# Product brief: AC servo motor, 1.3 kW

**Who and why**
- The buyer is a motion-control brand selling motors with its own drives to builders of packaging and handling machines.
- One motor turns one axis and reports its position. No holding brake in this version.
- It is a middle-priced product: dependable, not the cheapest.

**Output**
- 1.3 kW from a 230 V three-phase drive giving 9.7 A continuous and 29.7 A peak.
- 8.28 N m rated and 24.8 N m peak; 1,500 rpm rated and 3,000 rpm maximum.
- Absolute position over many turns, 23 bits a turn.

**Shaft loads**
- 686 N radial, 31 mm before the mounting face, with 343 N axial either way.
- Bearing life of 20,000 hours at rated speed.

**Must mate with**
- Machine: flange 130 mm square, pilot 110 h7 no higher than 7 mm, four M8 on a 145 mm circle, fitted from behind.
- Hub: shaft 22 h6, tip 54 mm before the mounting face, key 8 x 7 x 40, end thread M6.
- Cables: power plug shell 20, insert 20-4; encoder plug shell 14S, seven contacts.

**Size and mass**
- At most 165 mm behind the mounting face.
- Bare sockets at most 120 mm above the shaft's axis.
- At most 8 kg.

**Environment**
- IP65, no fan, 40 °C air, gearbox oil at the shaft.
- Class F insulation.

**Making and repair**
- 20,000 a year, by an electric-motor maker.
- No labour for winding or forming coils by hand.
- A repair shop must be able to open the motor without unsoldering the winding.

# The design

## What the ratings ask

Rated power is 8.28 N m × 157 rad/s = 1,300 W. The drive's current sets the torque constant: 8.28 / 9.7 = 0.85 N m per ampere.

The radial load acts 44.5 mm before the middle of the front bearing, and the bearings stand 82.5 mm apart. The front one carries 686 × 127 / 82.5 = 1,056 N, the rear one 370 N. The rear bearing also takes the axial load.

## Fitting the torque into 165 mm

| Choice | Taken | Alternative | Why it loses |
|---|---|---|---|
| Rotor | 79 mm over the magnets, 55 mm long | 60 mm | Torque goes with diameter² × length, so it needs 95 mm of stack and a body of about 186 mm |
| Winding | One coil on each of 12 teeth | Coils across several teeth | Heads have to be formed; at about 25 mm each instead of 10, the body grows to some 176 mm |
| Housing | Flange and barrel in one | Extruded barrel, separate flange | One more joint in the path of heat and load |
| Fixed bearing | Rear | Front | With the shaft 60 K hotter, 82 mm of it grows 0.06 mm toward the encoder |
| Front bearing | 6205 | 6005, about 11.2 kN | About 13,000 hours |

## Magnets, teeth and wire

The rotor has ten poles in two rows. Twelve slots and ten poles cog every 6 degrees, so the rows stand 3 degrees apart. Each arc magnet is 4 mm thick in the middle. With a 0.3 mm glass-fibre band the rotor measures 79.6 mm; in a stator bore of 81 mm that leaves 0.7 mm of air a side.

A pole covers about 25 × 55 mm. At an estimated mean field of 0.58 T it carries 0.80 mWb. Each coil has 28 turns and four make a phase, so linkage is 112 × 0.933 × 0.80 mWb = 0.084 Wb. Torque at 9.7 A is 1.5 × 5 pole pairs × 0.084 × 13.7 A peak = 8.6 N m. Saturation trims the peak to an estimated 25 N m at 29.7 A. At 3,000 rpm the line voltage is estimated at 205 V.

A phase holds 17.8 m of 1.3 mm wire: 0.0172 × 17.8 / 1.33 = 0.23 ohm. Copper loss is 3 × 9.7² × 0.23 = 65 W cold and about 90 W hot. With no fan, it must leave through the stack, housing and flange.

## Holding a steel stack in aluminium

The stack's rim is 122.18 ±0.055 mm and the bore 122 H6, so the fit is 0.10 to 0.235 mm tight. At 180 °C the bore opens by about 0.4 mm and the stator drops in. At 100 °C aluminium has outgrown steel by about 0.09 mm, which uses up nearly all of the loosest fit. A 4 mm pin in a notch only clocks the stack. Peak torque puts 24.8 / 0.061 = 407 N on about 21,000 mm² of fit, or 0.02 MPa in shear. The little grip that is left has to carry this, which is to be tested hot.

The tightest fit strains the wall by up to 0.235 / 122, or 135 MPa. The A356 therefore has to be heat-treated to T6, which the model doesn't name yet. The fit also opens the register for the rear shield by an estimated 0.1 mm, so I bore that to 122.4 for a spigot of 122.46.

## Bearings and shaft

With 14 kN of dynamic rating, the 6205 gives (14,000 / 1,056)³ = 2,330 million turns, or 25,900 hours at 1,500 rpm. It floats against a wave washer of 120 N. The rear 6204 takes 343 + 120 N axial with its 370 N radial, an equivalent of about 950 N. At 12.7 kN that gives about 26,000 hours. The shield's shoulder holds its outer ring one way and a screwed retainer the other; a circlip holds the inner ring.

The shaft is most loaded at the inner end of the key seat. Counting only an 18 mm core, bending gives 24 MPa and peak torque 22 MPa, together about 45 MPa. Even tripled for the notch, 135 MPa stays below the roughly 200 MPa that C45 bears in reversed bending.

## Oil, water and wires

The FKM lip seal, 25 x 47 x 7, has its open side toward the gearbox's oil. O-rings seal the shield and both ends of the connector block; flat gaskets seal the encoder cover and its receptacle.

The coils end in a ring-shaped board behind the stator, which joins them in a star. It lies between a moulded carrier and cover, so no live joint faces the metal shield. Three phase leads run from the power receptacle to a plug on this board. Once the plug and earth screw are undone, the shield comes off without unsoldering. The earth pin stands 1.7 mm ahead of the phase pins and makes first.

The bought encoder sits on a 1:10 taper. A spring plate stops its body turning and yields to runout. One screened seven-core lead joins it to its receptacle.

## Pieces at 20,000 a year

| Pieces | Material | Process | What it asks of the shape |
|---|---|---|---|
| Housing | A356 | Gravity die casting, turned, drilled | Draft, 1.1 mm stock; the 12 mm flange is too heavy for pressure casting |
| Rear shield, encoder cover | A380 | Die casting, machined | Cored walls; one slide each |
| Connector block | A380 | Die casting | Holes tapered from each end |
| Stator and rotor laminations | M400-50A, 0.5 mm | Progressive die | 110 of each; holes for pilots |
| Insulators, board carrier and cover | PBT-GF30 V0 | Injection moulding | Thin walls, draft |
| Slot wedge | PBT-GF30 V0 | Sawn profile | One constant section |
| Slot liner | PET | Die-cut, folded hot | Constant width |
| Coils | Copper | Needle-wound | Slot mouth of 3.5 mm |
| Connection board | FR4, heavy copper | Etched, drilled | Flat ring |
| Shaft | C45 | Turned, milled, hardened, ground | Centres at both ends |
| Balance rings | Brass C260 | Stamped, bored | Flat discs |
| Bearing retainer | S355 | Stamped, countersunk | Flat ring |
| Encoder spring plate | Stainless 301 | Stamped | All features in one plane |
| Cover gasket | NBR | Die-cut | Flat outline |
| Shaft cap | LDPE | Injection moulding | Ribs that bite 0.2 mm |

Magnets, band, bearings, seals, encoder, receptacles, plugs and screws are bought.

## From the bench to the closed motor

1. Weld the stator stack, insulate it, wind it, add the board and varnish.
2. Press the pin into the housing, heat the housing and drop in the stator. The register must then be finish-bored.
3. Press rings and laminations on the shaft. Turning over half of the laminations makes the 3 degree step. Add magnets and band, then balance.
4. Press on the front bearing. Fit the rear bearing in the shield, press both on the shaft and add the circlip.
5. Put in the wave washer, guide the rotor in from behind, bolt the shield and press in the oil seal.
6. Fit the block, plug in the phases, screw down the earth and close the receptacle.
7. Fit and align the encoder, close its cover, then add key and cap.

For repair, the key comes off first, to spare the seal; shield and rotor then come out together from behind, and the winding stays in the housing. The encoder comes off only when the shield must be parted from the shaft.

## Check against the brief

| Target | Verdict |
|---|---|
| 8.28 and 24.8 N m at 9.7 and 29.7 A | To be tested; estimates are 8.6 and 25 |
| 1.3 kW continuous, no fan, 40 °C | To be tested for temperature |
| 3,000 rpm at 230 V | To be tested; estimate 205 V |
| 23-bit multi-turn position | Met by the bought encoder, with a backup cell outside the motor |
| Shaft loads, 20,000 hours | Met for rolling life, 25,900 hours at the front; grease life to be tested |
| Machine and hub interfaces | Met as drawn, pilot 6 mm high; washers of 16 mm clear the drum by only 0.1 mm, less than castings vary, so the drum must be relieved at the four holes and tested on the first castings |
| Cable plugs | Shells met; power insert missed, as its contacts are still to be matched, see below |
| 165 mm behind the face | Met, 146 mm |
| 120 mm above the axis | Met, 108.5 mm |
| 8 kg | Met, 7.0 kg |
| IP65, gearbox oil, class F | To be tested; common FR4 is rated to about 130 °C, so the connection board needs a grade for 155 °C |
| Machine-wound coils | Met |
| Opened without unsoldering | Met |
| 20,000 a year, middle price | Processes suit the volume; not costed, to be worked out before release |

These are the weak spots:

- The loosest stator fit has little grip left at 100 °C, and the tightest may raise local wall stress to an estimated 170 MPa, close to the 180 to 200 MPa at which A356-T6 yields. Both stay open until the rim's ±0.055 mm is narrowed.
- The register's growth is an estimate. It must be measured on the first housings with the stator in, before the bore size is frozen. It also follows the fit: at the loosest it is only about 0.06 mm, and the spigot can be 0.03 mm too large. The register must therefore first be bored smaller than 122.4 mm, to leave stock, and then be finish-bored to 122.5 mm with the stator in.
- The M3 screws through the connector block have only 3.5 mm of thread in the shield. At 0.8 N m each pulls about 1,330 N, or 60 MPa in shear on the thread; A380 bears about 185 MPa.

One more bars release, as it could put a phase on the housing: stock 20-4 inserts may place the earth contact differently from the leading pin. Before release this must be checked on the supplier's drawing, and the leading pin and the earth lead must both sit at the contact that carries earth in the buyer's cable, and each phase lead at the contact of its own phase. The model doesn't have this yet: its leading pin, earth lead and phase leads are still to be matched to the buyer's cable.

design.py (build123d, millimetres) builds the pieces and their assembly, and ends with product, the parts list, where each made piece names the folder of its shop programs. Its other words: bodies: what moves as one, the first standing still; joins: how the copies of a body hold; joints: a tree, each at 0 in the pose drawn; loose: taken away before the rest moves; flexible: thin and springy; cables: drawn only; order: each copy with the way it comes from, and how far; show: about six seconds of the product at work; stands: false if it is held, hung or bolted down; mounted: what a wall, door or bench holds; set: formed after fitting; in_place: wound, tied or threaded where it sits; carries: the load of its use; yearly: how many are made in a year; spec: the ratings, loads, sizes and flows of such a product; drives: what moves each axis; tools: tool points with their payload; tolerances: datums, sizes and fits that matter, by piece. Part 1 of 2:

FILE: design.py
"""AC servo motor, 130 mm flange, 1.3 kW, with a 23-bit absolute encoder and no brake.

Motor coordinates: z runs along the shaft from the mounting face to the rear, y is up, and +x is the power receptacle's side.
"""
import functools
import math

from build123d import *


STOCK = 0.5  # on die-cast faces that are machined
ON_BASE = (Align.CENTER, Align.CENTER, Align.MIN)
UNDER_TOP = (Align.CENTER, Align.CENTER, Align.MAX)
DRILL_POINT = 140
COARSE = {2.5: 0.45, 3: 0.5, 4: 0.7, 5: 0.8, 6: 1}  # pitches of metric threads
CLEARANCE = {2.5: 2.9, 3: 3.4, 4: 4.5, 5: 5.5}

# Flange, to IEC 60072 size F145: pilot 110 h7, four holes for M8
FLANGE = 130
FLANGE_T = 12
FLANGE_R = 20
FLANGE_EDGE = 0.7  # cast chamfer; the die parts behind it
MOUNT_PCD = 145
MOUNT_HOLE = 9
PILOT_D = 110
PILOT_H = 6
PILOT_CHAMFER = 1.5
POCKETS = 8
POCKET_ID = 61
POCKET_OD = 96
POCKET_DEPTH = 5.5
POCKET_RIB = 7

# Housing: its flange and corners are too heavy for a pressure die, so it is poured in a gravity die
HOUSING_L = 87
HOUSING_STOCK = 1.1
HOUSING_DRAFT = 0.6
CORE_DRAFT = 1.1
ARM_WIDTH = 83
ARM_R = 3.5
SIDE_WIDTH = 129
DRUM_D = 129  # lets an M8 washer of 16 down to the flange
HOLLOW_R = 4  # between drum and arms
GROOVE_Y = (24, 30)
GROOVE_WIDTH = 2.4
GROOVE_DEPTH = 0.9
GROOVE_DRAFT = 0.8
FRONT_WALL = 4
FRONT_HUB_D = 61
FRONT_HUB_END = 21
FRONT_RIB = 3
FRONT_RIB_END = 12
REGISTER_D = 122.5  # with the stator in; takes the shield's spigot
REGISTER_GROWTH = 0.1  # the stator's shrink fit opens the register, so it is bored that much smaller
REGISTER_BORE = REGISTER_D - REGISTER_GROWTH
REGISTER_L = 5.5
STATOR_SHOULDER = 1.3  # stops the stack
BOLT_AT = (59, 36.5)  # the four rear bolts stand like a pinwheel
BOLT_THREAD = 12.5

# Seal, bearings and preload
SEAL = (25, 47, 7)  # DIN 3760: shaft, bore, width
SEAL_BITE = (0.3, 0.1)  # of the lip on the shaft and of the rim in the bore, a side
SEAL_TRACK_D = SEAL[0] - 0.04  # h9, so that the bearing passes over it
SEAL_SEAT = 1.2
SEAL_THROAT = 41
FRONT_BEARING = (25, 52, 15)  # 6205, floating
REAR_BEARING = (20, 47, 14)  # 6204, fixed
FRONT_BORE = FRONT_BEARING[1] + 0.02  # the middle of H7, so that the ring slides
WAVE_WASHER = (44, FRONT_BORE, 0.5, 2.8)  # inside, outside, sheet, working height; 4.4 high when free
WAVES = 4
WAVE_GAP = 3  # degrees; the split ring springs out against the bore
FRONT_BEARING_Z = 6
FRONT_BEARING_END = FRONT_BEARING_Z + FRONT_BEARING[2]
REAR_BEARING_Z = 89
REAR_BEARING_END = REAR_BEARING_Z + REAR_BEARING[2]
BEARING_PRESS = 0.01  # k5
RETAINER = (42, 65, 3)  # bore, outside, thickness
RETAINER_PCD = 55
RETAINER_SINK = 6.72  # the countersunk heads of its four screws centre and clock it
RETAINER_THREAD = 7.7
RETAINER_GAP = 0.3  # the hub stops short, so that the retainer clamps the ring

# Stator: 12 slots
SLOTS = 12
FIRST_TOOTH = 68  # under the power header
SHEET = 0.5
LAMINATIONS = 110
STACK = LAMINATIONS * SHEET  # stator and rotor are stacked to this height within one sheet
STACK_Z = 25.4  # the shield stays clear of insulators and board cover on a tall stack
STACK_END = STACK_Z + STACK
STATOR_D = 122
STATOR_SHRINK = 0.18  # the housing goes over it at 180 degrees, and is still tight at 100
STATOR_RIM_LIMIT = 0.055  # plus or minus, as punched
LOCK_NOTCH = (4.2, 2.2)  # width and depth; it rides on the pin while the stack drops in, and so clocks it
LOCK_TOOTH = 210  # the tooth that has the notch behind it
LOCK_PIN = (4, 6)  # pressed through the underside before the stator goes in
LOCK_PIN_Z = STACK_END - 5  # near the bore's mouth
LOCK_PIN_PRESS = 0.02
STATOR_BORE = 81
TOOTH_WIDTH = 10
SHOE_BACK = 41.6  # from the axis, along the tooth
SLOT_FLOOR = 54.6
SLOT_MOUTH = 3.5  # passes a winding needle of 2.6; between the finished coils a lane of 3.3 stays free for it
SLOT_R = 0.6
WELD_GROOVE_R = 1
PEG_AT = (57, 3.5)
PEG_D = 2
LINER_T = 0.25
LINER_CUFF = 2.5  # stands out at each end of the stack, for the creepage from wire to iron
LINER_PLAY = 0.02
LINER_LIP = 9.3  # from the tooth's middle to the tip of its shoe
WEDGE_LAP = 2.5  # of the wedge's foot on each lip of the liner
WEDGE_FOOT = 0.6  # shuts the slot's mouth
WEDGE_STEM = 1  # parts the two coils of a slot
SADDLE_H = 4  # lifts the wire over the liner's cuff
SADDLE_R = 1.8
CHEEK_H = 10
CHEEK_T = 1.1
WIRE_D = 1.3
ENAMEL = 0.03  # on the wire, a side
WIRE_PITCH = 1.38
COIL_LAYERS = ((0, 9), (7.5, 7), (2, 6), (6.5, 6))  # first place, counted inward from the yoke, and turns: 28 in all, each layer in the grooves of the last

# Connection board, shut in between its carrier and its cover
CARRIER = (81.2, 114.8, 1.2)  # bore, outside, floor
CARRIER_Z = STACK_END + CHEEK_H
CARRIER_WALL = (1.2, 3.1)  # thickness, and height over the floor
CARRIER_LUG = (5, 3)  # width and length; twelve of them centre it on the insulators' cheeks
CARRIER_KEY = (56.6, 1.6, 2)  # radius, size and depth in the stack of the one pin that clocks it
KEY_TOOTH = 90
FUNNEL = (3.8, 1.5)  # mouth and throat; one leads each wire end into its hole in the board
STUD_AT = (51.5, -1.5)
STUD_TEETH = (60, 180, 270)  # uneven, so that the board goes on one way only
STUD = (2.4, 3.8, 0.8)  # size, and its head as staked
BOARD = (83, 112, 1.6)  # bore, outside, thickness
BOARD_Z = CARRIER_Z + CARRIER[2]
BOARD_COVER_T = 1.2
BOARD_COVER_Z = BOARD_Z + CARRIER_WALL[1]
WIRE_HOLE = 1.6
HEADER_AT = (17.5, 45.2)  # x, y; it opens upward, under the connector block
HEADER = (16, 9.4, 9.6)  # width, depth and height over the board
HEADER_PITCH = 5
HEADER_PIN = (1.4, 2.2)  # size, and distance from the header's middle
HEADER_HOLE = 1.7
POWER_PLUG = (14, 5.4, 14, 6)  # width, thickness, length, and depth in the header
POWER_PLUG_Z = BOARD_Z + BOARD[2] + HEADER[2] - 1 - POWER_PLUG[1] / 2

# Rotor: 10 poles in two rows
POLES = 10
SKEW = 3  # between the rows: half a cogging period
CORE_D = 71
CORE_BORE = 36
CORE_PRESS = 0.07  # tight on the widest punched bore too
CORE_BORE_LIMIT = 0.035  # plus or minus, as punched
CORE_RIB = (1.2, 0.8)  # width and height, between the magnets
CORE_HOLE = (52, 5)  # circle and size of the pilot holes
TAB = (5, 2)  # width and depth of the keyway that clocks the core
MAGNET_T = 4
MAGNET_EDGE = 1.6
MAGNET_GAP = 1.4
GLUE = 0.03
BAND_T = 0.3  # leaves 0.7 of air
BALANCE_RING = (77, 3)
RING_BORE = CORE_BORE + CORE_PRESS - 0.08  # 0.08 tight on the shaft, and 0.06 when hot
RING_CHAMFER = 0.5

# Shaft: end 22 h6 with centre thread M6 and key DIN 6885 A 8 x 7 x 40, one size above the standard's for 22, as on motors of this flange
SHAFT_D = 22
SHAFT_OUT = 54
SHAFT_SHOULDER = -7.5  # a hub that bears on it stays clear of the pilot
SEAL_TRACK_END = 4
FRONT_SHOULDER_D = 31
CORE_SEAT = (FRONT_BEARING_END + 0.5, STACK_END + BALANCE_RING[1])  # from, to
COLLAR = (40, 2)  # behind the core
REAR_SHOULDER_D = 26
CIRCLIP_GROOVE = (19, 1.3)  # DIN 471, 20 x 1.2
REAR_SEAT_END = 106
TAPER = (9, 108, 118)  # 1:10 for the encoder's hub: large end, from, to
TAPER_END_D = TAPER[0] - (TAPER[2] - TAPER[1]) / 10
KEY = (8, 7, 40)
KEY_SEAT = 4
KEY_Z = -31
KEY_ANGLE = 198
NOSE_THREAD = 20
TAIL_THREAD = 10
NOSE_CENTRE = 7  # 60 degree centres for grinding
TAIL_CENTRE = 4.8

# Shaft cap
CAP_WALL = 1
CAP_PLAY = 0.1  # a side, at the closed end
CAP_RIB = (1.2, 16, 0.2)  # three of them grip the shaft: width, length and bite
CAP_END = -58
CAP_COLLAR_D = 38
CAP_RIDGE = (10.4, 18)  # width, and height from the axis
CAP_DRAFT = 0.6

# Rear shield
SHIELD_END = 103
SHIELD_DRAFT = 1.5
LUG_T = 5
BOLT_RECESS = 9.5
SPIGOT_L = 4.5
SPIGOT_PLAY = 0.04
O_RING = (120, 1.5)
O_RING_GROOVE = (120.2, 2.1, 1.2)  # root, width, and distance from the shoulder
CHAMBER_D = 116.6
CHAMBER_FLOOR = 99.5
CHAMBER_RIB = 2.6  # height of its ribs and bosses, which stop short of the board's cover
CORNER_CORE_D = 7  # lightens the corners that have no bolt
SHIELD_CORE_D = 4.5  # beside each corner
SHIELD_CORE_AT = (59.5, 26.5)
TOWER_CORE_AT = (35, 55.5)
SHIELD_CORE_L = 13.5
TOWER_POCKET = (30.5, 55, 4)  # x, y and depth; lightens the tower from behind
HUB_BOSS_D = 7
REAR_HUB_D = 55
REAR_THROAT = 41
SEAT_Z = 106  # seat of the cover
SPRING_Z = SEAT_Z + 1  # two pads hold the encoder's spring plate clear of the seat
PAD_Y = 66
TOWER = [(24, 20), (30, 44), (37.5, 56.5), (37.5, PAD_Y + 2 * STOCK), (2, PAD_Y + 2 * STOCK), (2, 20)]  # carries the connector block
TOWER_END = 123.5
TOWER_FOOT_R = 38.5
DUCT_TOP = 54.5
DUCT = [(8.5, 39.5), (17, 37), (25, 33), (26.5, 39.5), (26.5, 52), (19, DUCT_TOP), (5.5, DUCT_TOP), (5.5, 44)]  # for the power header
DUCT_END = 120.5
WELL = (29, 59.5)  # under the block: size, and the ledge for the earth screw
WINDOW = (25.8, 50.5)  # beside the ledge the well goes on down to the header: x of the ledge's edge, and floor
EARTH_AT = (29.3, 106)  # x, z
EARTH_ANGLE = 143  # of the terminal's barrel, from +x toward the rear

# Connector block and power receptacle; flange, rear barrel, thread 1 1/4-18 UNEF and holes are those of MIL-DTL-5015 shell 20, with insert 20-4
BLOCK_AT = (20, 106)  # x, z
BLOCK = 38.2
BLOCK_R = 4
BLOCK_H = 20.5
BLOCK_BORE = 29.2  # at its top
BLOCK_O_RING = (30, 1.5)
BLOCK_REBATE = (33.2, 1.2)  # at each end, so that the block bears on bare metal and is earthed
POWER = dict(flange=38, thick=3, holes=29.4, thread=31.75, pitch=25.4 / 18, height=19, bore=27.6, barrel=28.6, pin_circle=13, pins=4, middle_pin=False, pin_d=2.4)
EARTH_PIN = (0, 1.7)  # which of the four, and how far it stands before the phase pins: it makes first and breaks last
# Encoder receptacle: MIL-DTL-5015 shell 14S, thread 7/8-20 UNEF, with the insert of seven contacts
SIGNAL = dict(flange=30.2, thick=3.2, holes=23, thread=22.2, pitch=25.4 / 20, height=14.3, bore=17.4, barrel=19, pin_circle=8, pins=6, middle_pin=True, pin_d=1.6)
PIN_SETBACK = 3.2  # from a receptacle's rim
BARREL_L = 6  # behind a receptacle's flange
CUP_L = 4  # solder cups
POWER_Y = PAD_Y + BLOCK_H

# Encoder and its cover
BODY_L = 146
COVER_GASKET = (1.5, 1.2)  # free and squeezed; a foot under each ear sets the squeeze
COVER_Z = SEAT_Z + COVER_GASKET[1]
COVER_BORE = 66
COVER_WALL = 2.5
COVER_RIM = 4  # width of the sealing face
COVER_FLANGE_T = 4.5
COVER_FOOT_D = 8.4
COVER_DRAFT = 1.5
EAR_AT = (35, 23.5)
ODD_EAR = (-40, 12)  # out of the pattern, so that the cover goes on one way only
EAR_R = 5.5
SIGNAL_AT = (-16.5, 130)  # x, z; the connector block hides it
SIGNAL_PAD_Y = 40
LOBE = (27, 32)  # inside width and height of the room under the receptacle
SIGNAL_HOLE = 19.6
SIGNAL_GASKET = (0.8, 0.65)  # free and squeezed
SIGNAL_Y = SIGNAL_PAD_Y + SIGNAL_GASKET[1]
SPRING_PLATE = (50.4, 34.4, 0.3)  # length, width, thickness
SPRING_BORE = 15
SPRING_LINK = 1.4  # width of the links that its four slots leave
SPRING_SLOT = 1.2
SPRING_CORNER = 5  # from an edge to the end of a slot
SPRING_EYE = 5.8  # under each screw's head
SPRING_ARM = 28
ENCODER_FOOT = (16.5, 1.5)  # radius of its two feet, and their height
ENCODER_D = 48
ENCODER_Z = SPRING_Z + SPRING_PLATE[2] + ENCODER_FOOT[1]
ENCODER_END = 126
ENCODER_HUB = (14, 123)  # size, and the face under its screw
ENCODER_BOARD_T = 1.6
SOCKET_AT = (-6, -14)  # on the encoder's board
SOCKET = (5, 13, 4.4)


# Shapes that several pieces use

def tan(degrees):
    return math.tan(math.radians(degrees))


def polar(radius, degrees):
    return radius * math.cos(math.radians(degrees)), radius * math.sin(math.radians(degrees))


def half_section(*corners):
    """A section to revolve about z, through corners (r, z) or (r, z, fillet)."""
    with BuildSketch(Plane.XZ) as section:
        Polygon(*[c[:2] for c in corners], align=None)
        for r, z, radius in (c for c in corners if len(c) == 3):
            fillet(section.vertices().sort_by_distance((r, z, 0))[0], radius)
    return section.sketch


def sharp_corners(face):
    """The vertices of a face's outline where two edges meet at an angle."""
    edges = face.outer_wire().order_edges()
    joints = [(a @ 1, (a % 1).get_angle(b % 0)) for a, b in zip(edges, [*edges[1:], edges[0]])]
    return [face.vertices().sort_by_distance(point)[0] for point, angle in joints if angle > 5]


def tap_drill_depth(size, thread):
    return thread + 2 * COARSE[size]


def tapped_hole(size, thread):
    """A blind tapped hole that runs from z = 0 toward -z, and ends in the drill's point."""
    core, depth = (size - COARSE[size]) / 2, tap_drill_depth(size, thread)
    with BuildPart() as hole:
        revolve(half_section((0, 1), (size / 2, 1), (size / 2, -thread), (core, -thread), (core, -depth), (0, -depth - core / tan(DRILL_POINT / 2))), Axis.Z)
    return hole.part


def pinwheel(x, y):
    return [(x, y), (-y, x), (-x, -y), (y, -x)]


def turned(x, y, degrees):
    return polar(math.hypot(x, y), math.degrees(math.atan2(y, x)) + degrees)


def square_of(side):
    return pinwheel(side / 2, side / 2)


def upright(x, y, z):
    """The place of what stands on the motor's top: its z points up, its y to the front."""
    return Plane((x, y, z), x_dir=(1, 0, 0), z_dir=(0, 1, 0)).location


BOLTS = pinwheel(*BOLT_AT)
FREE_CORNERS = pinwheel(BOLT_AT[0] - 1, 1.5 - BOLT_AT[1])
SHIELD_CORES = [*pinwheel(*SHIELD_CORE_AT), *pinwheel(*SHIELD_CORE_AT[::-1])[1:], TOWER_CORE_AT]
MOUNT_HOLES = pinwheel(*polar(MOUNT_PCD / 2, 45))
RETAINER_SCREWS = pinwheel(*polar(RETAINER_PCD / 2, 45))
EARS = [EAR_AT, ODD_EAR, (-EAR_AT[0], -EAR_AT[1]), (EAR_AT[0], -EAR_AT[1])]
SPRING_SCREWS = [(SPRING_ARM, 0), (-SPRING_ARM, 0)]
ENCODER_FEET = [(0, ENCODER_FOOT[0]), (0, -ENCODER_FOOT[0])]
LOCK_WAY = (*polar(1, FIRST_TOOTH + LOCK_TOOTH), 0)
LOCK_AT = Plane((0, 0, LOCK_PIN_Z), x_dir=(0, 0, 1), z_dir=LOCK_WAY).offset(STATOR_D / 2 - LOCK_NOTCH[1] + 0.2).location  # the pin's inner end
RECEPTACLE_THREAD = 5  # depths of the blind threads
FOOT_THREAD = 5.5
SPRING_THREAD = 6.5
COVER_THREAD = 6.2
EARTH_THREAD = 7.3


def body_outline(z, recess=0):
    """The section of the body at z: a drum with four arms, which the draft narrows toward the rear. The recess takes a bolt's corner off each arm."""
    less = (z - FLANGE_EDGE) * tan(HOUSING_DRAFT)
    with BuildSketch(Plane.XY.offset(z)) as outline:
        Circle(DRUM_D / 2 - less)
        Rectangle(0.9 * FLANGE, 0.9 * FLANGE, mode=Mode.INTERSECT)
        for turn, across in ((0, SIDE_WIDTH), (90, FLANGE)):
            with PolarLocations(0, 2, turn), Locations((0, -recess / 2)):
                RectangleRounded(across / 2 - less, ARM_WIDTH - 2 * less - recess, ARM_R - less, align=(Align.MIN, Align.CENTER))
        fillet(sharp_corners(outline.face()), HOLLOW_R + less if not recess else 2)
    return outline.sketch


# Housing

def pilot_pocket():
    """One of the pockets between the ribs of the pilot's face."""
    with BuildPart() as pocket:
        with BuildSketch(Plane.XY.offset(-PILOT_H)) as ring:
            Circle(POCKET_OD / 2)
            Circle(POCKET_ID / 2, mode=Mode.SUBTRACT)
            Polygon((0, 0), (POCKET_OD, 0), polar(POCKET_OD, 360 / POCKETS), align=None, mode=Mode.INTERSECT)
            with PolarLocations(0, POCKETS // 2, angular_range=180):
                Rectangle(2 * POCKET_OD, POCKET_RIB, mode=Mode.SUBTRACT)
            fillet(ring.vertices(), 1.8)
        extrude(amount=POCKET_DEPTH, taper=5)
        fillet(pocket.edges().group_by(Axis.Z)[-1], 0.9)
    return pocket.part


def housing_core():
    """The room inside the housing as cast: stator bore, front bearing's hub and ribs. The seal bore is cast shut, so that a riser can feed the hub."""
    end = HOUSING_L + HOUSING_STOCK
    hub = FRONT_HUB_D / 2
    mouth, bore = (d / 2 - HOUSING_STOCK for d in (STATOR_D, FRONT_BEARING[1]))
    washer_seat = FRONT_BEARING_Z - WAVE_WASHER[3] + HOUSING_STOCK
    with BuildPart() as core:
        revolve(half_section(
            (0, end), (mouth, end), (mouth - (end - FRONT_WALL) * tan(CORE_DRAFT), FRONT_WALL, 2),
            (hub + 0.8, FRONT_WALL, 2), (hub, FRONT_HUB_END, 1), (bore, FRONT_HUB_END), (bore - 0.7, washer_seat, 1.5),
            (SEAL_THROAT / 2, washer_seat), (SEAL_THROAT / 2 - 0.2, SEAL_SEAT), (0, SEAL_SEAT)), Axis.Z)
        with BuildSketch(Plane.XY.offset(FRONT_WALL - 1)):
            with PolarLocations((hub + mouth) / 2, POCKETS, 180 / POCKETS):
                Rectangle(mouth - hub + 3, FRONT_RIB + 0.5)
        extrude(amount=FRONT_RIB_END - FRONT_WALL + 1, taper=3.5, mode=Mode.SUBTRACT)
    return core.part


@functools.cache
def housing_casting():
    end = HOUSING_L + HOUSING_STOCK
    pilot = PILOT_D / 2 + HOUSING_STOCK
    with BuildPart() as casting:
        # Flange
        with BuildSketch(Plane.XY.offset(FLANGE_EDGE)) as flange:
            RectangleRounded(FLANGE, FLANGE, FLANGE_R)
        extrude(amount=FLANGE_T - FLANGE_EDGE, taper=HOUSING_DRAFT)
        fillet(casting.edges().group_by(Axis.Z)[-1], 0.4)
        extrude(-flange.sketch.face(), amount=FLANGE_EDGE + HOUSING_STOCK, taper=45)
        # Body, with two pairs of grooves on each side
        extrude(body_outline(FLANGE_EDGE), amount=end - FLANGE_EDGE, taper=HOUSING_DRAFT)
        for side in (1, -1):
            wall = SIDE_WIDTH / 2 - (FLANGE_T - FLANGE_EDGE) * tan(HOUSING_DRAFT)
            with BuildSketch(Plane.XY.offset(FLANGE_T)):
                with Locations(*[(side * wall, way * y) for y in GROOVE_Y for way in (1, -1)]):
                    Trapezoid(GROOVE_WIDTH + 2 * GROOVE_DEPTH, 2 * GROOVE_DEPTH, 45, rotation=side * 90)
            extrude(amount=HOUSING_L, dir=(-side * tan(GROOVE_DRAFT), 0, 1), mode=Mode.SUBTRACT)
        # Pilot
        revolve(half_section((0, 0), (pilot + 1.1, 0), (pilot + 1.1, -HOUSING_STOCK), (pilot + 0.3, -HOUSING_STOCK - 0.8), (pilot, -PILOT_H), (0, -PILOT_H)), Axis.Z)
        with PolarLocations(0, POCKETS):
            add(pilot_pocket(), mode=Mode.SUBTRACT)
        add(housing_core(), mode=Mode.SUBTRACT)
    return casting.part


def housing_bores():
    """Corners (r, z) of the stator bore and of the front bearing's bore, each from its mouth."""
    register, stator, bearing = REGISTER_BORE / 2, STATOR_D / 2, FRONT_BORE / 2
    step, washer_seat = HOUSING_L - REGISTER_L, FRONT_BEARING_Z - WAVE_WASHER[3]
    relief, relief_end = stator - STATOR_SHOULDER, STACK_Z - 2 * CHEEK_T
    return ([(REGISTER_D / 2 + 0.4, HOUSING_L), (register, HOUSING_L - 1), (register, step + 0.5), (stator, step), (stator, STACK_Z),
             (relief, STACK_Z), (relief, relief_end), (relief - 2, relief_end)],
            [(bearing + 0.6, FRONT_HUB_END), (bearing, FRONT_HUB_END - 1), (bearing, washer_seat), (SEAL_THROAT / 2 - 1, washer_seat)])


def seal_bore():
    r = SEAL[1] / 2
    return [(r + 0.3, -PILOT_H), (r, 0.8 - PILOT_H), (r, SEAL_SEAT), (SEAL_THROAT / 2 - 1, SEAL_SEAT)]


def pilot_profile():
    r = PILOT_D / 2
    return [(r - PILOT_CHAMFER, -PILOT_H), (r, PILOT_CHAMFER - PILOT_H), (r, 0), (FLANGE * 0.7, 0)]


def make_housing():
    with BuildPart() as housing:
        add(housing_casting())
        split(bisect_by=Plane.XY.offset(HOUSING_L), keep=Keep.BOTTOM)
        for bore in (*housing_bores(), seal_bore()):
            revolve(half_section((0, bore[0][1]), *bore, (0, bore[-1][1])), Axis.Z, mode=Mode.SUBTRACT)
        revolve(half_section(*pilot_profile(), (pilot_profile()[-1][0], -PILOT_H)), Axis.Z, mode=Mode.SUBTRACT)
        with Locations(*[(x, y, -1) for x, y in MOUNT_HOLES]):
            Cylinder(MOUNT_HOLE / 2, FLANGE_T + 2, align=ON_BASE, mode=Mode.SUBTRACT)
        with Locations(*[(x, y, HOUSING_L) for x, y in BOLTS]):
            add(tapped_hole(5, BOLT_THREAD), mode=Mode.SUBTRACT)
        with Locations(LOCK_AT):
            Cylinder((LOCK_PIN[0] - LOCK_PIN_PRESS) / 2, 2 * LOCK_PIN[1], align=ON_BASE, mode=Mode.SUBTRACT)  # reamed
    return housing.part


# Rear shield

def cover_outline(z, grow=0, ears=False):
    """The inside of the cover's mouth, grown by so much: a circle with a lobe under the receptacle."""
    with BuildSketch(Plane.XY.offset(z)) as outline:
        Circle(COVER_BORE / 2 + grow)
        top = LOBE[1] if grow == 0 else SIGNAL_PAD_Y + 1.3 + grow - COVER_WALL
        with Locations((SIGNAL_AT[0], top)):
            RectangleRounded(LOBE[0] + 2 * grow, top, 3 if grow == 0 else grow - 0.5, align=(Align.CENTER, Align.MAX))
        if ears:
            for x, y in EARS:
                SlotCenterPoint((x / 2, y / 2), (x, y), 2 * EAR_R)
        fillet(sharp_corners(outline.face()), 1.2)
    return outline.sketch


def eared_plate(z, grow, height):
    """The cover's flange, or its seat on the shield."""
    with BuildPart() as plate:
        extrude(cover_outline(z, grow, ears=True), amount=height)
        draft(plate.faces().filter_by(Axis.Z, reverse=True), Plane.XY.offset(z), 3)
    return plate.part


def shield_duct():
    with BuildPart() as duct:
        with BuildSketch(Plane.XY.offset(CHAMBER_FLOOR - 3)) as section:
            Polygon(*DUCT, align=None)
            fillet(section.vertices(), 2.2)
        extrude(amount=DUCT_END - CHAMBER_FLOOR + 3)
        draft(duct.faces().filter_by(Axis.Z, reverse=True), Plane.XY.offset(CHAMBER_FLOOR - 3), 2)
        fillet(duct.edges().group_by(Axis.Z)[-1], 1.2)
    return duct.part


def shield_well():
    """The opening from the pad down to the power header, which a slide forms. It leaves a ledge for the earth screw."""
    with BuildPart() as well:
        with BuildSketch(upright(BLOCK_AT[0], PAD_Y + 2, BLOCK_AT[1]) * Rot(X=180)):
            Circle(WELL[0] / 2)
        extrude(amount=PAD_Y + 2 - WELL[1], taper=3)
        with BuildSketch(upright(BLOCK_AT[0], WELL[1], BLOCK_AT[1]) * Rot(X=180)) as window:
            Circle(WELL[0] / 2 - 0.6)
            with Locations((WINDOW[0] - BLOCK_AT[0], 0)):
                Rectangle(WELL[0], WELL[0], align=(Align.MIN, Align.CENTER), mode=Mode.SUBTRACT)
            fillet(window.vertices().group_by(Axis.X)[-1], 2)
        extrude(amount=WELL[1] - WINDOW[1], taper=2.5)
    return well.part


def shield_chamber():
    """The room inside the shield as cast: coil chamber, bearing hub, ribs and bosses."""
    mouth = HOUSING_L - SPIGOT_L - STOCK
    hub, bore, hub_end = REAR_HUB_D / 2, REAR_BEARING[1] / 2 - 0.3, REAR_BEARING_Z + RETAINER_GAP - STOCK
    shoulder = REAR_BEARING_END - STOCK
    with BuildPart() as chamber:
        revolve(half_section(
            (0, mouth), (CHAMBER_D / 2 + 0.2, mouth), (CHAMBER_D / 2 - 0.4, CHAMBER_FLOOR, 1), (hub + 0.6, CHAMBER_FLOOR, 1.5), (hub, hub_end, 0.8),
            (bore, hub_end), (bore - 0.6, shoulder, 0.8), (REAR_THROAT / 2 + 0.3, shoulder), (REAR_THROAT / 2, SEAT_Z), (0, SEAT_Z)), Axis.Z)
        floor = Plane((0, 0, CHAMBER_FLOOR + 1), x_dir=(1, 0, 0), z_dir=(0, 0, -1))
        with BuildSketch(floor):
            with PolarLocations((hub + CHAMBER_D / 2) / 2, 5, 30, 300):
                Rectangle(CHAMBER_D / 2 - hub + 3, 3.5)
        extrude(amount=CHAMBER_RIB + 1, taper=6, mode=Mode.SUBTRACT)
        with Locations(*[(x, y, CHAMBER_FLOOR + 1) for x, y in EARS]):
            Cone(4, 4.4, CHAMBER_RIB + 1, align=UNDER_TOP, mode=Mode.SUBTRACT)
        with Locations(*[(x, y, hub_end) for x, y in RETAINER_SCREWS]):
            Cone(HUB_BOSS_D / 2 - 0.3, HUB_BOSS_D / 2 + 0.1, CHAMBER_FLOOR + 1 - hub_end, align=ON_BASE, mode=Mode.SUBTRACT)
        with Locations(*[(x, y, CHAMBER_FLOOR + 1) for x, y in SPRING_SCREWS]):
            Cone(HUB_BOSS_D / 2 - 0.3, HUB_BOSS_D / 2 + 0.1, 4.5, align=UNDER_TOP, mode=Mode.SUBTRACT)
    return chamber.part


@functools.cache
def shield_casting():
    face = HOUSING_L - STOCK
    spigot = REGISTER_D / 2 + 0.3
    with BuildPart() as casting:
        # Bolting plate, and the body with a recess for each bolt's head
        extrude(body_outline(face), amount=LUG_T + STOCK, taper=SHIELD_DRAFT)
        extrude(body_outline(face, BOLT_RECESS), amount=SHIELD_END - face, taper=SHIELD_DRAFT)
        revolve(half_section((0, face), (spigot + 0.2, face), (spigot, face - SPIGOT_L), (0, face - SPIGOT_L)), Axis.Z)
        # Tower under the connector block
        with BuildSketch(Plane.XY.offset(face)) as tower:
            Polygon(*TOWER, align=None)
            Circle(TOWER_FOOT_R, mode=Mode.SUBTRACT)
            fillet(tower.vertices(), 1.2)
        extrude(amount=TOWER_END - face, taper=0.9)
        # Seat and pilot of the cover, and the pads for the encoder's spring plate
        add(eared_plate(SHIELD_END - 1, COVER_RIM + 0.3, SEAT_Z - SHIELD_END + 1))
        pilot = COVER_BORE / 2 - 0.2
        revolve(half_section((pilot - 1.7, SEAT_Z), (pilot, SEAT_Z), (pilot - 0.25, SEAT_Z + 2.5), (pilot - 1.45, SEAT_Z + 2.5)), Axis.Z)
        with Locations(*[(x + math.copysign(0.6, x), y, SEAT_Z) for x, y in SPRING_SCREWS]):
            Box(SPRING_EYE + 0.8, SPRING_EYE + 0.8, SPRING_Z - SEAT_Z, align=ON_BASE)
        for room in (shield_chamber(), shield_duct(), shield_well()):
            add(room, mode=Mode.SUBTRACT)
        with Locations(*[(x, y, face) for x, y in FREE_CORNERS[:1] + FREE_CORNERS[2:]]):
            Cone(CORNER_CORE_D / 2, CORNER_CORE_D / 2 - 0.6, 13, align=ON_BASE, mode=Mode.SUBTRACT)
        with Locations(*[(x, y, face) for x, y in SHIELD_CORES]):
            Cone(SHIELD_CORE_D / 2, SHIELD_CORE_D / 2 - 0.5, SHIELD_CORE_L, align=ON_BASE, mode=Mode.SUBTRACT)
        with Locations((*TOWER_POCKET[:2], TOWER_END)):
            Cone(SHIELD_CORE_D / 2 - 0.4, SHIELD_CORE_D / 2, TOWER_POCKET[2], align=UNDER_TOP, mode=Mode.SUBTRACT)
    return casting.part


def spigot_profile():
    r, end = (REGISTER_D - SPIGOT_PLAY) / 2, HOUSING_L - SPIGOT_L
    return [(CHAMBER_D / 2 - 1, end), (r - 0.4, end), (r, end + 0.4), (r, HOUSING_L), (FLANGE * 0.62, HOUSING_L)]


def rear_bearing_bore():
    r, mouth = REAR_BEARING[1] / 2, REAR_BEARING_Z + RETAINER_GAP
    return [((RETAINER_PCD + HUB_BOSS_D) / 2 + 1, mouth), (r + 0.5, mouth), (r, mouth + 0.8), (r, REAR_BEARING_END), (REAR_THROAT / 2 - 1, REAR_BEARING_END)]


def make_rear_shield():
    root, width, land = O_RING_GROOVE
    with BuildPart() as shield:
        add(shield_casting())
        for cut in (spigot_profile(), rear_bearing_bore()):
            revolve(half_section(*cut, (cut[-1][0], STACK_END), (cut[0][0], STACK_END)), Axis.Z, mode=Mode.SUBTRACT)
        with BuildSketch(Plane.XZ):
            with Locations((root / 2, HOUSING_L - land)):
                Rectangle(3, width, align=(Align.MIN, Align.MAX))
        revolve(axis=Axis.Z, mode=Mode.SUBTRACT)
        split(bisect_by=Plane.XZ.offset(-PAD_Y), keep=Keep.TOP)
        with Locations(*[(x, y, HOUSING_L) for x, y in BOLTS]):
            Cylinder(CLEARANCE[5] / 2, LUG_T, align=ON_BASE, mode=Mode.SUBTRACT)
        with Locations(*[Location((x, y, REAR_BEARING_Z + RETAINER_GAP), (180, 0, 0)) for x, y in RETAINER_SCREWS]):
            add(tapped_hole(3, RETAINER_THREAD), mode=Mode.SUBTRACT)
        with Locations(*[(x, y, SEAT_Z) for x, y in EARS]):
            add(tapped_hole(4, COVER_THREAD), mode=Mode.SUBTRACT)
        with Locations(*[(x, y, SPRING_Z) for x, y in SPRING_SCREWS]):
            add(tapped_hole(3, SPRING_THREAD), mode=Mode.SUBTRACT)
        with Locations(upright(EARTH_AT[0], WELL[1], EARTH_AT[1])):
            add(tapped_hole(4, EARTH_THREAD), mode=Mode.SUBTRACT)
        with Locations(upright(BLOCK_AT[0], PAD_Y, BLOCK_AT[1])):
            with Locations(*square_of(POWER["holes"])):
                add(tapped_hole(3, RECEPTACLE_THREAD), mode=Mode.SUBTRACT)
    return shield.part


# Connector block, encoder cover and cap

def make_connector_block():
    with BuildPart() as block:
        with BuildSketch():
            RectangleRounded(BLOCK, BLOCK, BLOCK_R)
        extrude(amount=BLOCK_H, taper=1)
        Cone(BLOCK_BORE / 2 + 0.6, BLOCK_BORE / 2, BLOCK_H, align=ON_BASE, mode=Mode.SUBTRACT)
        with Locations(Location(), Location((0, 0, BLOCK_H), (180, 0, 0))):
            Cone(BLOCK_REBATE[0] / 2 + 0.1, BLOCK_REBATE[0] / 2, BLOCK_REBATE[1], align=ON_BASE, mode=Mode.SUBTRACT)
        with Locations(*square_of(POWER["holes"])):
            Cone(CLEARANCE[3] / 2 + 0.35, CLEARANCE[3] / 2, BLOCK_H / 2, align=ON_BASE, mode=Mode.SUBTRACT)
            with Locations((0, 0, BLOCK_H / 2)):
                Cone(CLEARANCE[3] / 2, CLEARANCE[3] / 2 + 0.35, BLOCK_H / 2, align=ON_BASE, mode=Mode.SUBTRACT)
    return block.part


def cover_room():
    with BuildPart() as room:
        extrude(cover_outline(COVER_Z), amount=BODY_L - COVER_WALL - COVER_Z)
        draft(room.faces().filter_by(Axis.Z, reverse=True), Plane.XY.offset(COVER_Z), COVER_DRAFT)
        fillet(room.edges().group_by(Axis.Z)[-1], 1)
    return room.part


def cover_port():
    """The hole for the encoder receptacle, which a slide forms."""
    with BuildPart() as port:
        with Locations(upright(SIGNAL_AT[0], LOBE[1] - 2, SIGNAL_AT[1])):
            Cone(SIGNAL_HOLE / 2 - 0.2, SIGNAL_HOLE / 2 + 0.55, 12, align=ON_BASE)
    return port.part


@functools.cache
def cover_casting():
    with BuildPart() as casting:
        extrude(cover_outline(COVER_Z, COVER_WALL), amount=BODY_L - COVER_Z, taper=COVER_DRAFT)
        fillet(casting.edges().group_by(Axis.Z)[-1], 0.9)
        add(eared_plate(COVER_Z, COVER_RIM, COVER_FLANGE_T))
        add(cover_room(), mode=Mode.SUBTRACT)
        add(cover_port(), mode=Mode.SUBTRACT)
        with Locations(*[(x, y, SEAT_Z) for x, y in EARS]):
            Cone(COVER_FOOT_D / 2 - 0.1, COVER_FOOT_D / 2, COVER_GASKET[1], align=ON_BASE)
            Cone(CLEARANCE[4] / 2 + 0.4, CLEARANCE[4] / 2, COVER_GASKET[1] + COVER_FLANGE_T, align=ON_BASE, mode=Mode.SUBTRACT)
    return casting.part


SIGNAL_PAD_Z = COVER_Z + 6  # the pad is milled from here to the rear


def make_encoder_cover():
    with BuildPart() as cover:
        add(cover_casting())
        with Locations((SIGNAL_AT[0], SIGNAL_PAD_Y, SIGNAL_PAD_Z)):
            Box(COVER_BORE, 5, BODY_L - COVER_Z, align=(Align.CENTER, Align.MIN, Align.MIN), mode=Mode.SUBTRACT)
        with Locations(upright(SIGNAL_AT[0], SIGNAL_PAD_Y, SIGNAL_AT[1])):
            with Locations(*square_of(SIGNAL["holes"])):
                add(tapped_hole(3, RECEPTACLE_THREAD), mode=Mode.SUBTRACT)
    return cover.part


def make_cover_gasket():
    with BuildPart() as gasket:
        with BuildSketch():
            add(cover_outline(0, COVER_RIM))
            add(cover_outline(0), mode=Mode.SUBTRACT)
        extrude(amount=COVER_GASKET[0])
    return gasket.part


def cap_body(inset):
    """The cap's outside, or with inset = its wall the room inside; z runs from the collar to the closed end."""
    length = SHAFT_SHOULDER - CAP_END
    spread = length * tan(CAP_DRAFT)
    radius = SHAFT_D / 2 + CAP_PLAY + CAP_WALL + spread
    with BuildPart() as body:
        with BuildSketch() as section:
            Circle(radius - inset)
            RectangleRounded(CAP_RIDGE[1] + spread - inset, CAP_RIDGE[0] + 2 * spread - 2 * inset, 2.3 - inset, align=(Align.MIN, Align.CENTER))
            fillet([v for v in section.vertices() if abs(math.hypot(v.X, v.Y) - radius + inset) < 0.01 and v.X > 0], 0.6 + inset)
        extrude(amount=length - inset, taper=CAP_DRAFT)
        fillet(body.edges().group_by(Axis.Z)[-1], 0.4 if inset else 0.9)
    return body.part


def cap_room():
    width, length, bite = CAP_RIB
    start = SHAFT_SHOULDER - CAP_END - length
    crest = SHAFT_D / 2 - bite
    with BuildPart() as room:
        add(cap_body(CAP_WALL))
        for angle in (60, 180, 300):
            with BuildSketch(Plane.XZ.rotated((0, 0, angle))):
                Polygon((crest + 0.7, start - 4), (crest, start), (crest, start + length), (crest + 0.7, start + length), align=None)
            extrude(amount=width / 2, both=True, mode=Mode.SUBTRACT)
    return room.part


def make_shaft_cap():
    with BuildPart() as cap:
        add(cap_body(0))
        root = SHAFT_D / 2 + CAP_WALL + 0.6
        revolve(half_section((0, 0), (CAP_COLLAR_D / 2 + 0.05, 0), (CAP_COLLAR_D / 2, CAP_WALL), (root, CAP_WALL, 1.5), (root - 0.3, CAP_WALL + 3), (0, CAP_WALL + 3)), Axis.Z)
        add(cap_room(), mode=Mode.SUBTRACT)
    return cap.part


# Stator

def slot_wall(inset, lip):
    """Corners of a slot's wall, from lip to lip, for the slot about +x, drawn in by inset."""
    on_tooth = [(SHOE_BACK + inset, lip), (SHOE_BACK + inset, TOOTH_WIDTH / 2 + inset), (SLOT_FLOOR - inset, TOOTH_WIDTH / 2 + inset)]
    side = [turned(u, v, -180 / SLOTS) for u, v in on_tooth]
    return [*side, ((SLOT_FLOOR - inset) / math.cos(math.pi / SLOTS), 0), *[(x, -y) for x, y in reversed(side)]]


def slot_outline():
    with BuildSketch() as slot:
        with BuildLine():
            FilletPolyline((SHOE_BACK / math.cos(math.pi / SLOTS), 0), *slot_wall(0, 0)[1:-1], radius=SLOT_R, close=True)
        make_face()
        with Locations((SHOE_BACK, 0)):
            Rectangle(6, SLOT_MOUTH)
    return slot.sketch


PEGS = [(PEG_AT[0], PEG_AT[1]), (PEG_AT[0], -PEG_AT[1])]
KEY_HOLE = polar(CARRIER_KEY[0], KEY_TOOTH)
KEY_HOLE_D = CARRIER_KEY[1] + 0.1


def make_stator_lamination():
    with BuildPart() as lamination:
        with BuildSketch():
            Circle((STATOR_D + STATOR_SHRINK) / 2)
            Circle(STATOR_BORE / 2, mode=Mode.SUBTRACT)
            with PolarLocations(0, SLOTS, 180 / SLOTS):
                add(slot_outline(), mode=Mode.SUBTRACT)
            with PolarLocations(0, SLOTS):
                with Locations(*PEGS):
                    Circle(PEG_D / 2, mode=Mode.SUBTRACT)
            with Locations(KEY_HOLE):
                Circle(KEY_HOLE_D / 2, mode=Mode.SUBTRACT)
            with PolarLocations(STATOR_D / 2, SLOTS // 2):
                Circle(WELD_GROOVE_R, mode=Mode.SUBTRACT)
            with PolarLocations(STATOR_D / 2, 1, LOCK_TOOTH):
                RectangleRounded(2 * LOCK_NOTCH[1], LOCK_NOTCH[0], 0.3, mode=Mode.SUBTRACT)
        extrude(amount=SHEET)
    return lamination.part


def make_slot_liner():
    outer, inner = slot_wall(LINER_PLAY, LINER_LIP), slot_wall(LINER_PLAY + LINER_T, LINER_LIP)
    with BuildPart() as liner:
        with BuildSketch():
            with BuildLine():
                FilletPolyline(*outer, radius=SLOT_R)
                FilletPolyline(*inner, radius=SLOT_R - LINER_T)
                Line(outer[0], inner[0])
                Line(outer[-1], inner[-1])
            make_face()
        extrude(amount=STACK + 2 * LINER_CUFF)
    return liner.part


def wedge_corners():
    """The T of the wedge in the slot about +x: its foot laps both lips of the liner, and its stem bears on the slot's floor."""
    half, inset = 180 / SLOTS, 2 * LINER_PLAY + LINER_T
    under, tip, stem = SHOE_BACK + inset, LINER_LIP - WEDGE_LAP, WEDGE_STEM / 2
    on_stem = lambda u, y: u / math.cos(math.radians(half)) - y * tan(half)
    side = [turned(under, tip, -half), turned(under + WEDGE_FOOT, tip, -half), (on_stem(under + WEDGE_FOOT, stem), -stem), (on_stem(SLOT_FLOOR - inset, stem), -stem)]
    return [(on_stem(under, 0), 0), *side, *[(x, -y) for x, y in reversed(side)]]


def make_slot_wedge():
    with BuildPart() as wedge:
        with BuildSketch():
            Polygon(*wedge_corners(), align=None)
        extrude(amount=STACK + 2 * LINER_CUFF)
    return wedge.part


def saddle_room():
    with BuildPart() as room:
        with BuildSketch():
            with Locations(((SHOE_BACK + SLOT_FLOOR) / 2, 0)):
                RectangleRounded(SLOT_FLOOR - SHOE_BACK - 1, TOOTH_WIDTH - 3, 1.2)
        extrude(amount=SADDLE_H - 1.4, taper=2)
        fillet(room.edges().group_by(Axis.Z)[-1], 0.6)
    return room.part


def insulator_foot():
    with BuildPart() as foot:
        with BuildSketch():
            RectangleRounded(PEG_AT[0] - SLOT_FLOOR + 1, 2 * PEG_D, 0.5)
        extrude(amount=CHEEK_T)
        draft(foot.faces().filter_by(Axis.Z, reverse=True), Plane.XY, 1)
    return foot.part


def make_tooth_insulator():
    """Stands on the end of the tooth along +x: a hollow saddle for the wire between two cheeks, and two feet with pegs into the yoke."""
    with BuildPart() as insulator:
        with BuildSketch(Plane.YZ.offset(SHOE_BACK - CHEEK_T / 2)) as saddle:
            Trapezoid(TOOTH_WIDTH, SADDLE_H, 89, align=(Align.CENTER, Align.MIN))
            fillet(saddle.vertices().group_by(Axis.Y)[-1], SADDLE_R)
        extrude(amount=SLOT_FLOOR - SHOE_BACK + CHEEK_T)
        add(saddle_room(), mode=Mode.SUBTRACT)
        with BuildSketch():
            with Locations((SHOE_BACK - CHEEK_T / 2, 0)):
                RectangleRounded(CHEEK_T, 2 * LINER_LIP, 0.4)
            with Locations((SLOT_FLOOR + CHEEK_T / 2, 0)):
                RectangleRounded(CHEEK_T, 24, 0.4)
        extrude(amount=CHEEK_H, taper=0.6)
        with Locations(*[((SLOT_FLOOR + x + 2.2) / 2, y) for x, y in PEGS]):
            add(insulator_foot())
        with Locations(*PEGS):
            Cone(PEG_D / 2 - 0.1, PEG_D / 2 - 0.02, 2.5, align=UNDER_TOP)
    return insulator.part

def coil_corners():
    """The wire's way round the tooth along +x, with z = 0 in the stack's middle: corners, and the radius at each inner one.
    A layer that runs inward steps to its next turn behind the tooth, and one that runs outward in front of it."""
    wire = WIRE_D / 2 + ENAMEL
    lift, rise = LINER_PLAY + LINER_T + wire, WIRE_PITCH * math.sin(math.radians(60))
    along = lambda place: SLOT_FLOOR - lift - place * WIRE_PITCH
    tail = STACK / 2 + BOARD_Z - STACK_END + BOARD[2] + 1
    corners, radii = [], []
    for layer, (first, turns) in enumerate(COIL_LAYERS):
        side, end, outward = TOOTH_WIDTH / 2 + lift + layer * rise, STACK / 2 + SADDLE_H + wire + layer * WIRE_PITCH, layer % 2
        for k in range(turns):
            place = first - k if outward else first + k
            down, up, rear = along(place), along(place - outward), end + WIRE_PITCH * (k == turns - 1)
            corners += [(down, side, end), (down, side, -end), (up, -side, -end), (up, -side, rear)]
            radii += 4 * [SADDLE_R + wire + layer * rise]
    return [(*corners[0][:2], tail), *corners[1:-1], (*corners[-1][:2], tail)], radii[1:-1]


def make_coil():
    corners, radii = coil_corners()
    with BuildPart() as coil:
        with BuildLine() as way:
            FilletPolyline(*corners, radius=radii)
        with BuildSketch(Plane.XY.offset(corners[0][2])):
            with Locations(corners[0][:2]):
                Circle(WIRE_D / 2 + ENAMEL)
        sweep(path=way.wire())
    return coil.part


WIRE_ENDS = [coil_corners()[0][k][:2] for k in (0, -1)]
STUDS = [turned(*STUD_AT, angle) for angle in STUD_TEETH]
STUD_HOLE = STUD[0] + 0.1
HEADER_PINS = [(k * HEADER_PITCH, -HEADER_PIN[1]) for k in (-1, 0, 1)]  # U, V and W
TERMINALS = [turned(HEADER_AT[0] + x, HEADER_AT[1] + y, -FIRST_TOOTH) for x, y in HEADER_PINS]  # the same on the board


def make_connection_board():
    with BuildPart() as board:
        with BuildSketch():
            Circle(BOARD[1] / 2)
            Circle(BOARD[0] / 2, mode=Mode.SUBTRACT)
            with PolarLocations(0, SLOTS):
                with Locations(*WIRE_ENDS):
                    Circle(WIRE_HOLE / 2, mode=Mode.SUBTRACT)
            with Locations(*TERMINALS):
                Circle(HEADER_HOLE / 2, mode=Mode.SUBTRACT)
            with Locations(*STUDS):
                Circle(STUD_HOLE / 2, mode=Mode.SUBTRACT)
        extrude(amount=BOARD[2])
    return board.part


def make_board_carrier(staked=True):
    """Lies on the insulators' cheeks: a floor with funnels for the wire ends, a wall round the board, and three studs through it."""
    bore, outside, floor = CARRIER[0] / 2, CARRIER[1] / 2, CARRIER[2]
    inside, top = outside - CARRIER_WALL[0], floor + CARRIER_WALL[1]
    cheek = SLOT_FLOOR + CHEEK_T
    stud, head, head_h = STUD
    with BuildPart() as carrier:
        revolve(half_section((bore, 0), (outside, 0), (outside - 0.06, top), (inside + 0.06, top), (inside, floor), (bore + 0.03, floor)), Axis.Z)
        with BuildSketch():
            with PolarLocations((cheek + outside - 0.1) / 2, SLOTS):
                RectangleRounded(outside - 0.1 - cheek, CARRIER_LUG[0], 0.5)
        extrude(amount=-CARRIER_LUG[1], taper=4)
        with Locations(KEY_HOLE):
            Cone(CARRIER_KEY[1] / 2 - 0.15, CARRIER_KEY[1] / 2 - 0.02, CHEEK_H + CARRIER_KEY[2], align=UNDER_TOP)
        with PolarLocations(0, SLOTS), Locations(*WIRE_ENDS):
            Cylinder(FUNNEL[1] / 2, floor, align=ON_BASE, mode=Mode.SUBTRACT)
            Cone(FUNNEL[0] / 2, FUNNEL[1] / 2, floor - 0.3, align=ON_BASE, mode=Mode.SUBTRACT)
        with Locations(*[(x, y, floor) for x, y in STUDS]):
            if staked:
                Cylinder(stud / 2, BOARD[2], align=ON_BASE)
                with Locations((0, 0, BOARD[2])):
                    Cylinder(head / 2, head_h, align=ON_BASE)
            else:
                Cone(stud / 2, stud / 2 - 0.05, BOARD[2] + head_h * (head / stud) ** 2 + 0.15, align=ON_BASE)
    return carrier.part


def make_board_cover():
    """Lies on the carrier's wall, with its lip in the board's bore; the header stands through its window and clocks it."""
    bore, outside, lip = CARRIER[0] / 2 - 0.1, CARRIER[1] / 2 - 0.06, BOARD[0] / 2 - 0.1
    with BuildPart() as cover:
        revolve(half_section((bore + 0.04, -CARRIER_WALL[1]), (lip - 0.04, -CARRIER_WALL[1]), (lip, 0), (outside, 0), (outside - 0.03, BOARD_COVER_T), (bore - 0.01, BOARD_COVER_T)), Axis.Z)
        with BuildSketch():
            with Locations(HEADER_AT):
                RectangleRounded(HEADER[0] + 0.4, HEADER[1] + 0.4, 1.4)
        extrude(amount=BOARD_COVER_T, mode=Mode.SUBTRACT)
    return cover.part


# Rotor

def shaft_profile():
    """Corners (r, z) of the shaft, from its nose to the encoder's taper."""
    nose, track, core = SHAFT_D / 2, SEAL_TRACK_D / 2, (CORE_BORE + CORE_PRESS) / 2
    front, rear = (FRONT_BEARING[0] + BEARING_PRESS) / 2, (REAR_BEARING[0] + BEARING_PRESS) / 2
    core_from, collar_from = CORE_SEAT
    collar, collar_to, shoulder = COLLAR[0] / 2, collar_from + COLLAR[1], REAR_SHOULDER_D / 2
    groove, groove_to = CIRCLIP_GROOVE[0] / 2, REAR_BEARING_END + CIRCLIP_GROOVE[1]
    return [(nose - 1, -SHAFT_OUT), (nose, 1 - SHAFT_OUT), (nose, SHAFT_SHOULDER), (track - 0.5, SHAFT_SHOULDER), (track, SHAFT_SHOULDER + 1.3),
            (track, SEAL_TRACK_END), (front, SEAL_TRACK_END + 1), (front, FRONT_BEARING_END), (FRONT_SHOULDER_D / 2, FRONT_BEARING_END),
            (FRONT_SHOULDER_D / 2, core_from), (core - 0.4, core_from), (core, core_from + 0.8), (core, collar_from), (collar, collar_from), (collar, collar_to), (shoulder, collar_to), (shoulder, REAR_BEARING_Z),
            (rear, REAR_BEARING_Z), (rear, REAR_BEARING_END), (groove, REAR_BEARING_END), (groove, groove_to), (rear, groove_to),
            (rear, REAR_SEAT_END - 0.5), (rear - 0.5, REAR_SEAT_END), (TAPER[0] / 2, REAR_SEAT_END), (TAPER[0] / 2, TAPER[1]),
            (TAPER_END_D / 2 + 0.02, TAPER[2] - 0.4), (TAPER_END_D / 2 - 0.4, TAPER[2])]


CORE_KEYWAY = (CORE_SEAT[0] - TAB[0], STACK_END + TAB[0] / 2)  # from, to


def make_shaft():
    with BuildPart() as shaft:
        revolve(half_section((0, -SHAFT_OUT), *shaft_profile(), (0, TAPER[2])), Axis.Z)
        with BuildSketch(Plane.YZ.offset(SHAFT_D / 2 - KEY_SEAT)):
            with Locations((0, KEY_Z)):
                SlotOverall(KEY[2], KEY[0], rotation=90)
        extrude(amount=KEY_SEAT, mode=Mode.SUBTRACT)
        with BuildSketch(Plane.YZ.offset(CORE_BORE / 2 - TAB[1])):
            with Locations((0, sum(CORE_KEYWAY) / 2)):
                SlotOverall(CORE_KEYWAY[1] - CORE_KEYWAY[0], TAB[0], rotation=90)
        extrude(amount=2 * TAB[1], mode=Mode.SUBTRACT)
        with Locations(Location((0, 0, -SHAFT_OUT), (180, 0, 0))):
            add(tapped_hole(6, NOSE_THREAD), mode=Mode.SUBTRACT)
            CounterSinkHole(2.5, NOSE_CENTRE / 2, 2, 60)
        with Locations((0, 0, TAPER[2])):
            add(tapped_hole(4, TAIL_THREAD), mode=Mode.SUBTRACT)
            CounterSinkHole(1.65, TAIL_CENTRE / 2, 2, 60)
    return shaft.part


def rotor_outline():
    """The rim of the core. Its poles stand half the skew beside the tab, so that a lamination turned over gives the second row."""
    with BuildSketch() as rim:
        Circle(CORE_D / 2)
        with PolarLocations(CORE_D / 2, POLES, SKEW / 2 + 180 / POLES):
            RectangleRounded(2 * CORE_RIB[1], CORE_RIB[0], 0.3)
    return rim.sketch


def rotor_bore():
    with BuildSketch() as bore:
        Circle(CORE_BORE / 2)
        with Locations((CORE_BORE / 2, 0)):
            RectangleRounded(2 * TAB[1] - 0.4, TAB[0] - 0.1, 0.4, mode=Mode.SUBTRACT)
    return bore.sketch


def make_rotor_lamination():
    with BuildPart() as lamination:
        with BuildSketch():
            add(rotor_outline())
            add(rotor_bore(), mode=Mode.SUBTRACT)
            with PolarLocations(CORE_HOLE[0] / 2, POLES // 2):
                Circle(CORE_HOLE[1] / 2, mode=Mode.SUBTRACT)
        extrude(amount=SHEET)
    return lamination.part


def make_magnet():
    seat = CORE_D / 2 + GLUE
    half = 180 / POLES - math.degrees(MAGNET_GAP / CORE_D)
    with BuildPart() as magnet:
        with BuildSketch():
            with BuildLine():
                back = ThreePointArc(polar(seat, -half), (seat, 0), polar(seat, half))
                crown = ThreePointArc(polar(seat + MAGNET_EDGE, -half), (CORE_D / 2 + MAGNET_T, 0), polar(seat + MAGNET_EDGE, half))
                Line(back @ 0, crown @ 0)
                Line(back @ 1, crown @ 1)
            make_face()
        extrude(amount=STACK / 2)
    return magnet.part


def ring(bore, outside, height, edge=0):
    with BuildPart() as part:
        with BuildSketch():
            Circle(outside / 2)
            Circle(bore / 2, mode=Mode.SUBTRACT)
        extrude(amount=height)
        if edge:
            chamfer(part.edges().filter_by(GeomType.CIRCLE), edge)
    return part.part


def make_magnet_band():
    return ring(CORE_D + 2 * MAGNET_T, CORE_D + 2 * (MAGNET_T + BAND_T), STACK)


def make_balance_ring():
    with BuildPart() as disc:
        with BuildSketch():
            Circle(BALANCE_RING[0] / 2)
            Circle(RING_BORE / 2, mode=Mode.SUBTRACT)
        extrude(amount=BALANCE_RING[1])
        chamfer(disc.edges().filter_by(GeomType.CIRCLE).group_by(Axis.Z)[-1].sort_by(SortBy.RADIUS)[0], RING_CHAMFER)
    return disc.part


def make_bearing_retainer():
    with BuildPart() as retainer:
        with BuildSketch():
            Circle(RETAINER[1] / 2)
            Circle(RETAINER[0] / 2, mode=Mode.SUBTRACT)
        extrude(amount=RETAINER[2])
        with Locations(*[Location((x, y, 0), (180, 0, 0)) for x, y in RETAINER_SCREWS]):
            CounterSinkHole(CLEARANCE[3] / 2, RETAINER_SINK / 2, RETAINER[2], 90)
    return retainer.part


def spring_plate_outline():
    with BuildSketch() as outline:
        RectangleRounded(*SPRING_PLATE[:2], 2)
        SlotCenterToCenter(2 * SPRING_ARM, SPRING_EYE)
        SlotCenterToCenter(2 * ENCODER_FOOT[0], SPRING_EYE, rotation=90)
        fillet(sharp_corners(outline.face()), 1)
    return outline.sketch


def spring_plate_slots():
    """One along each edge; the long ones go round the encoder's feet."""
    length, width = SPRING_PLATE[:2]
    inset = SPRING_LINK + SPRING_SLOT / 2
    with BuildSketch() as long_slot:
        with Locations((0, ENCODER_FOOT[0])):
            Circle(SPRING_EYE / 2 + SPRING_SLOT)
        Rectangle(length, width - 2 * SPRING_LINK, mode=Mode.INTERSECT)
        with Locations((0, width / 2 - inset)):
            SlotOverall(length - 2 * SPRING_CORNER, SPRING_SLOT)
        with Locations((0, ENCODER_FOOT[0])):
            Circle(SPRING_EYE / 2, mode=Mode.SUBTRACT)
        fillet(sharp_corners(long_slot.face()), 0.5)
    with BuildSketch() as slots:
        with PolarLocations(0, 2):
            add(long_slot.sketch)
        with PolarLocations(length / 2 - inset, 2):
            SlotOverall(width - 2 * SPRING_CORNER, SPRING_SLOT, rotation=90)
    return slots.sketch


def make_encoder_spring_plate():
    """A flexure like an Oldham coupling: four slender links hang its stiff middle from the shield, and four across them hang the encoder from it.
    It gives 370 and 80 N a mm across the shaft, and holds 2,300 N m a radian against turning."""
    with BuildPart() as plate:
        with BuildSketch():
            add(spring_plate_outline())
            add(spring_plate_slots(), mode=Mode.SUBTRACT)
            Circle(SPRING_BORE / 2, mode=Mode.SUBTRACT)
            with Locations(*SPRING_SCREWS):
                Circle(CLEARANCE[3] / 2, mode=Mode.SUBTRACT)
            with Locations(*ENCODER_FEET):
                Circle(CLEARANCE[2.5] / 2, mode=Mode.SUBTRACT)
        extrude(amount=SPRING_PLATE[2])
    return plate.part


# Bought parts

def make_front_bearing_inner():
    return ring(FRONT_BEARING[0], 33.6, FRONT_BEARING[2], 0.2)


def make_front_bearing_outer():
    return ring(34.2, FRONT_BEARING[1], FRONT_BEARING[2], 0.3)


def make_rear_bearing_inner():
    return ring(REAR_BEARING[0], 28.6, REAR_BEARING[2], 0.2)


def make_rear_bearing_outer():
    return ring(29.2, REAR_BEARING[1], REAR_BEARING[2], 0.3)


def make_wave_washer():
    inside, outside, sheet, height = WAVE_WASHER
    wave = (height - sheet) / 2
    angles = [WAVE_GAP / 2, *range(5, 360, 5), 360 - WAVE_GAP / 2]
    rims = [Edge.make_spline([(*polar(d / 2, a), wave + wave * math.cos(math.radians(WAVES * a))) for a in angles]) for d in (inside, outside)]
    with BuildPart() as washer:
        extrude(Face.make_surface_from_curves(*rims), amount=sheet, dir=(0, 0, 1))
    return washer.part
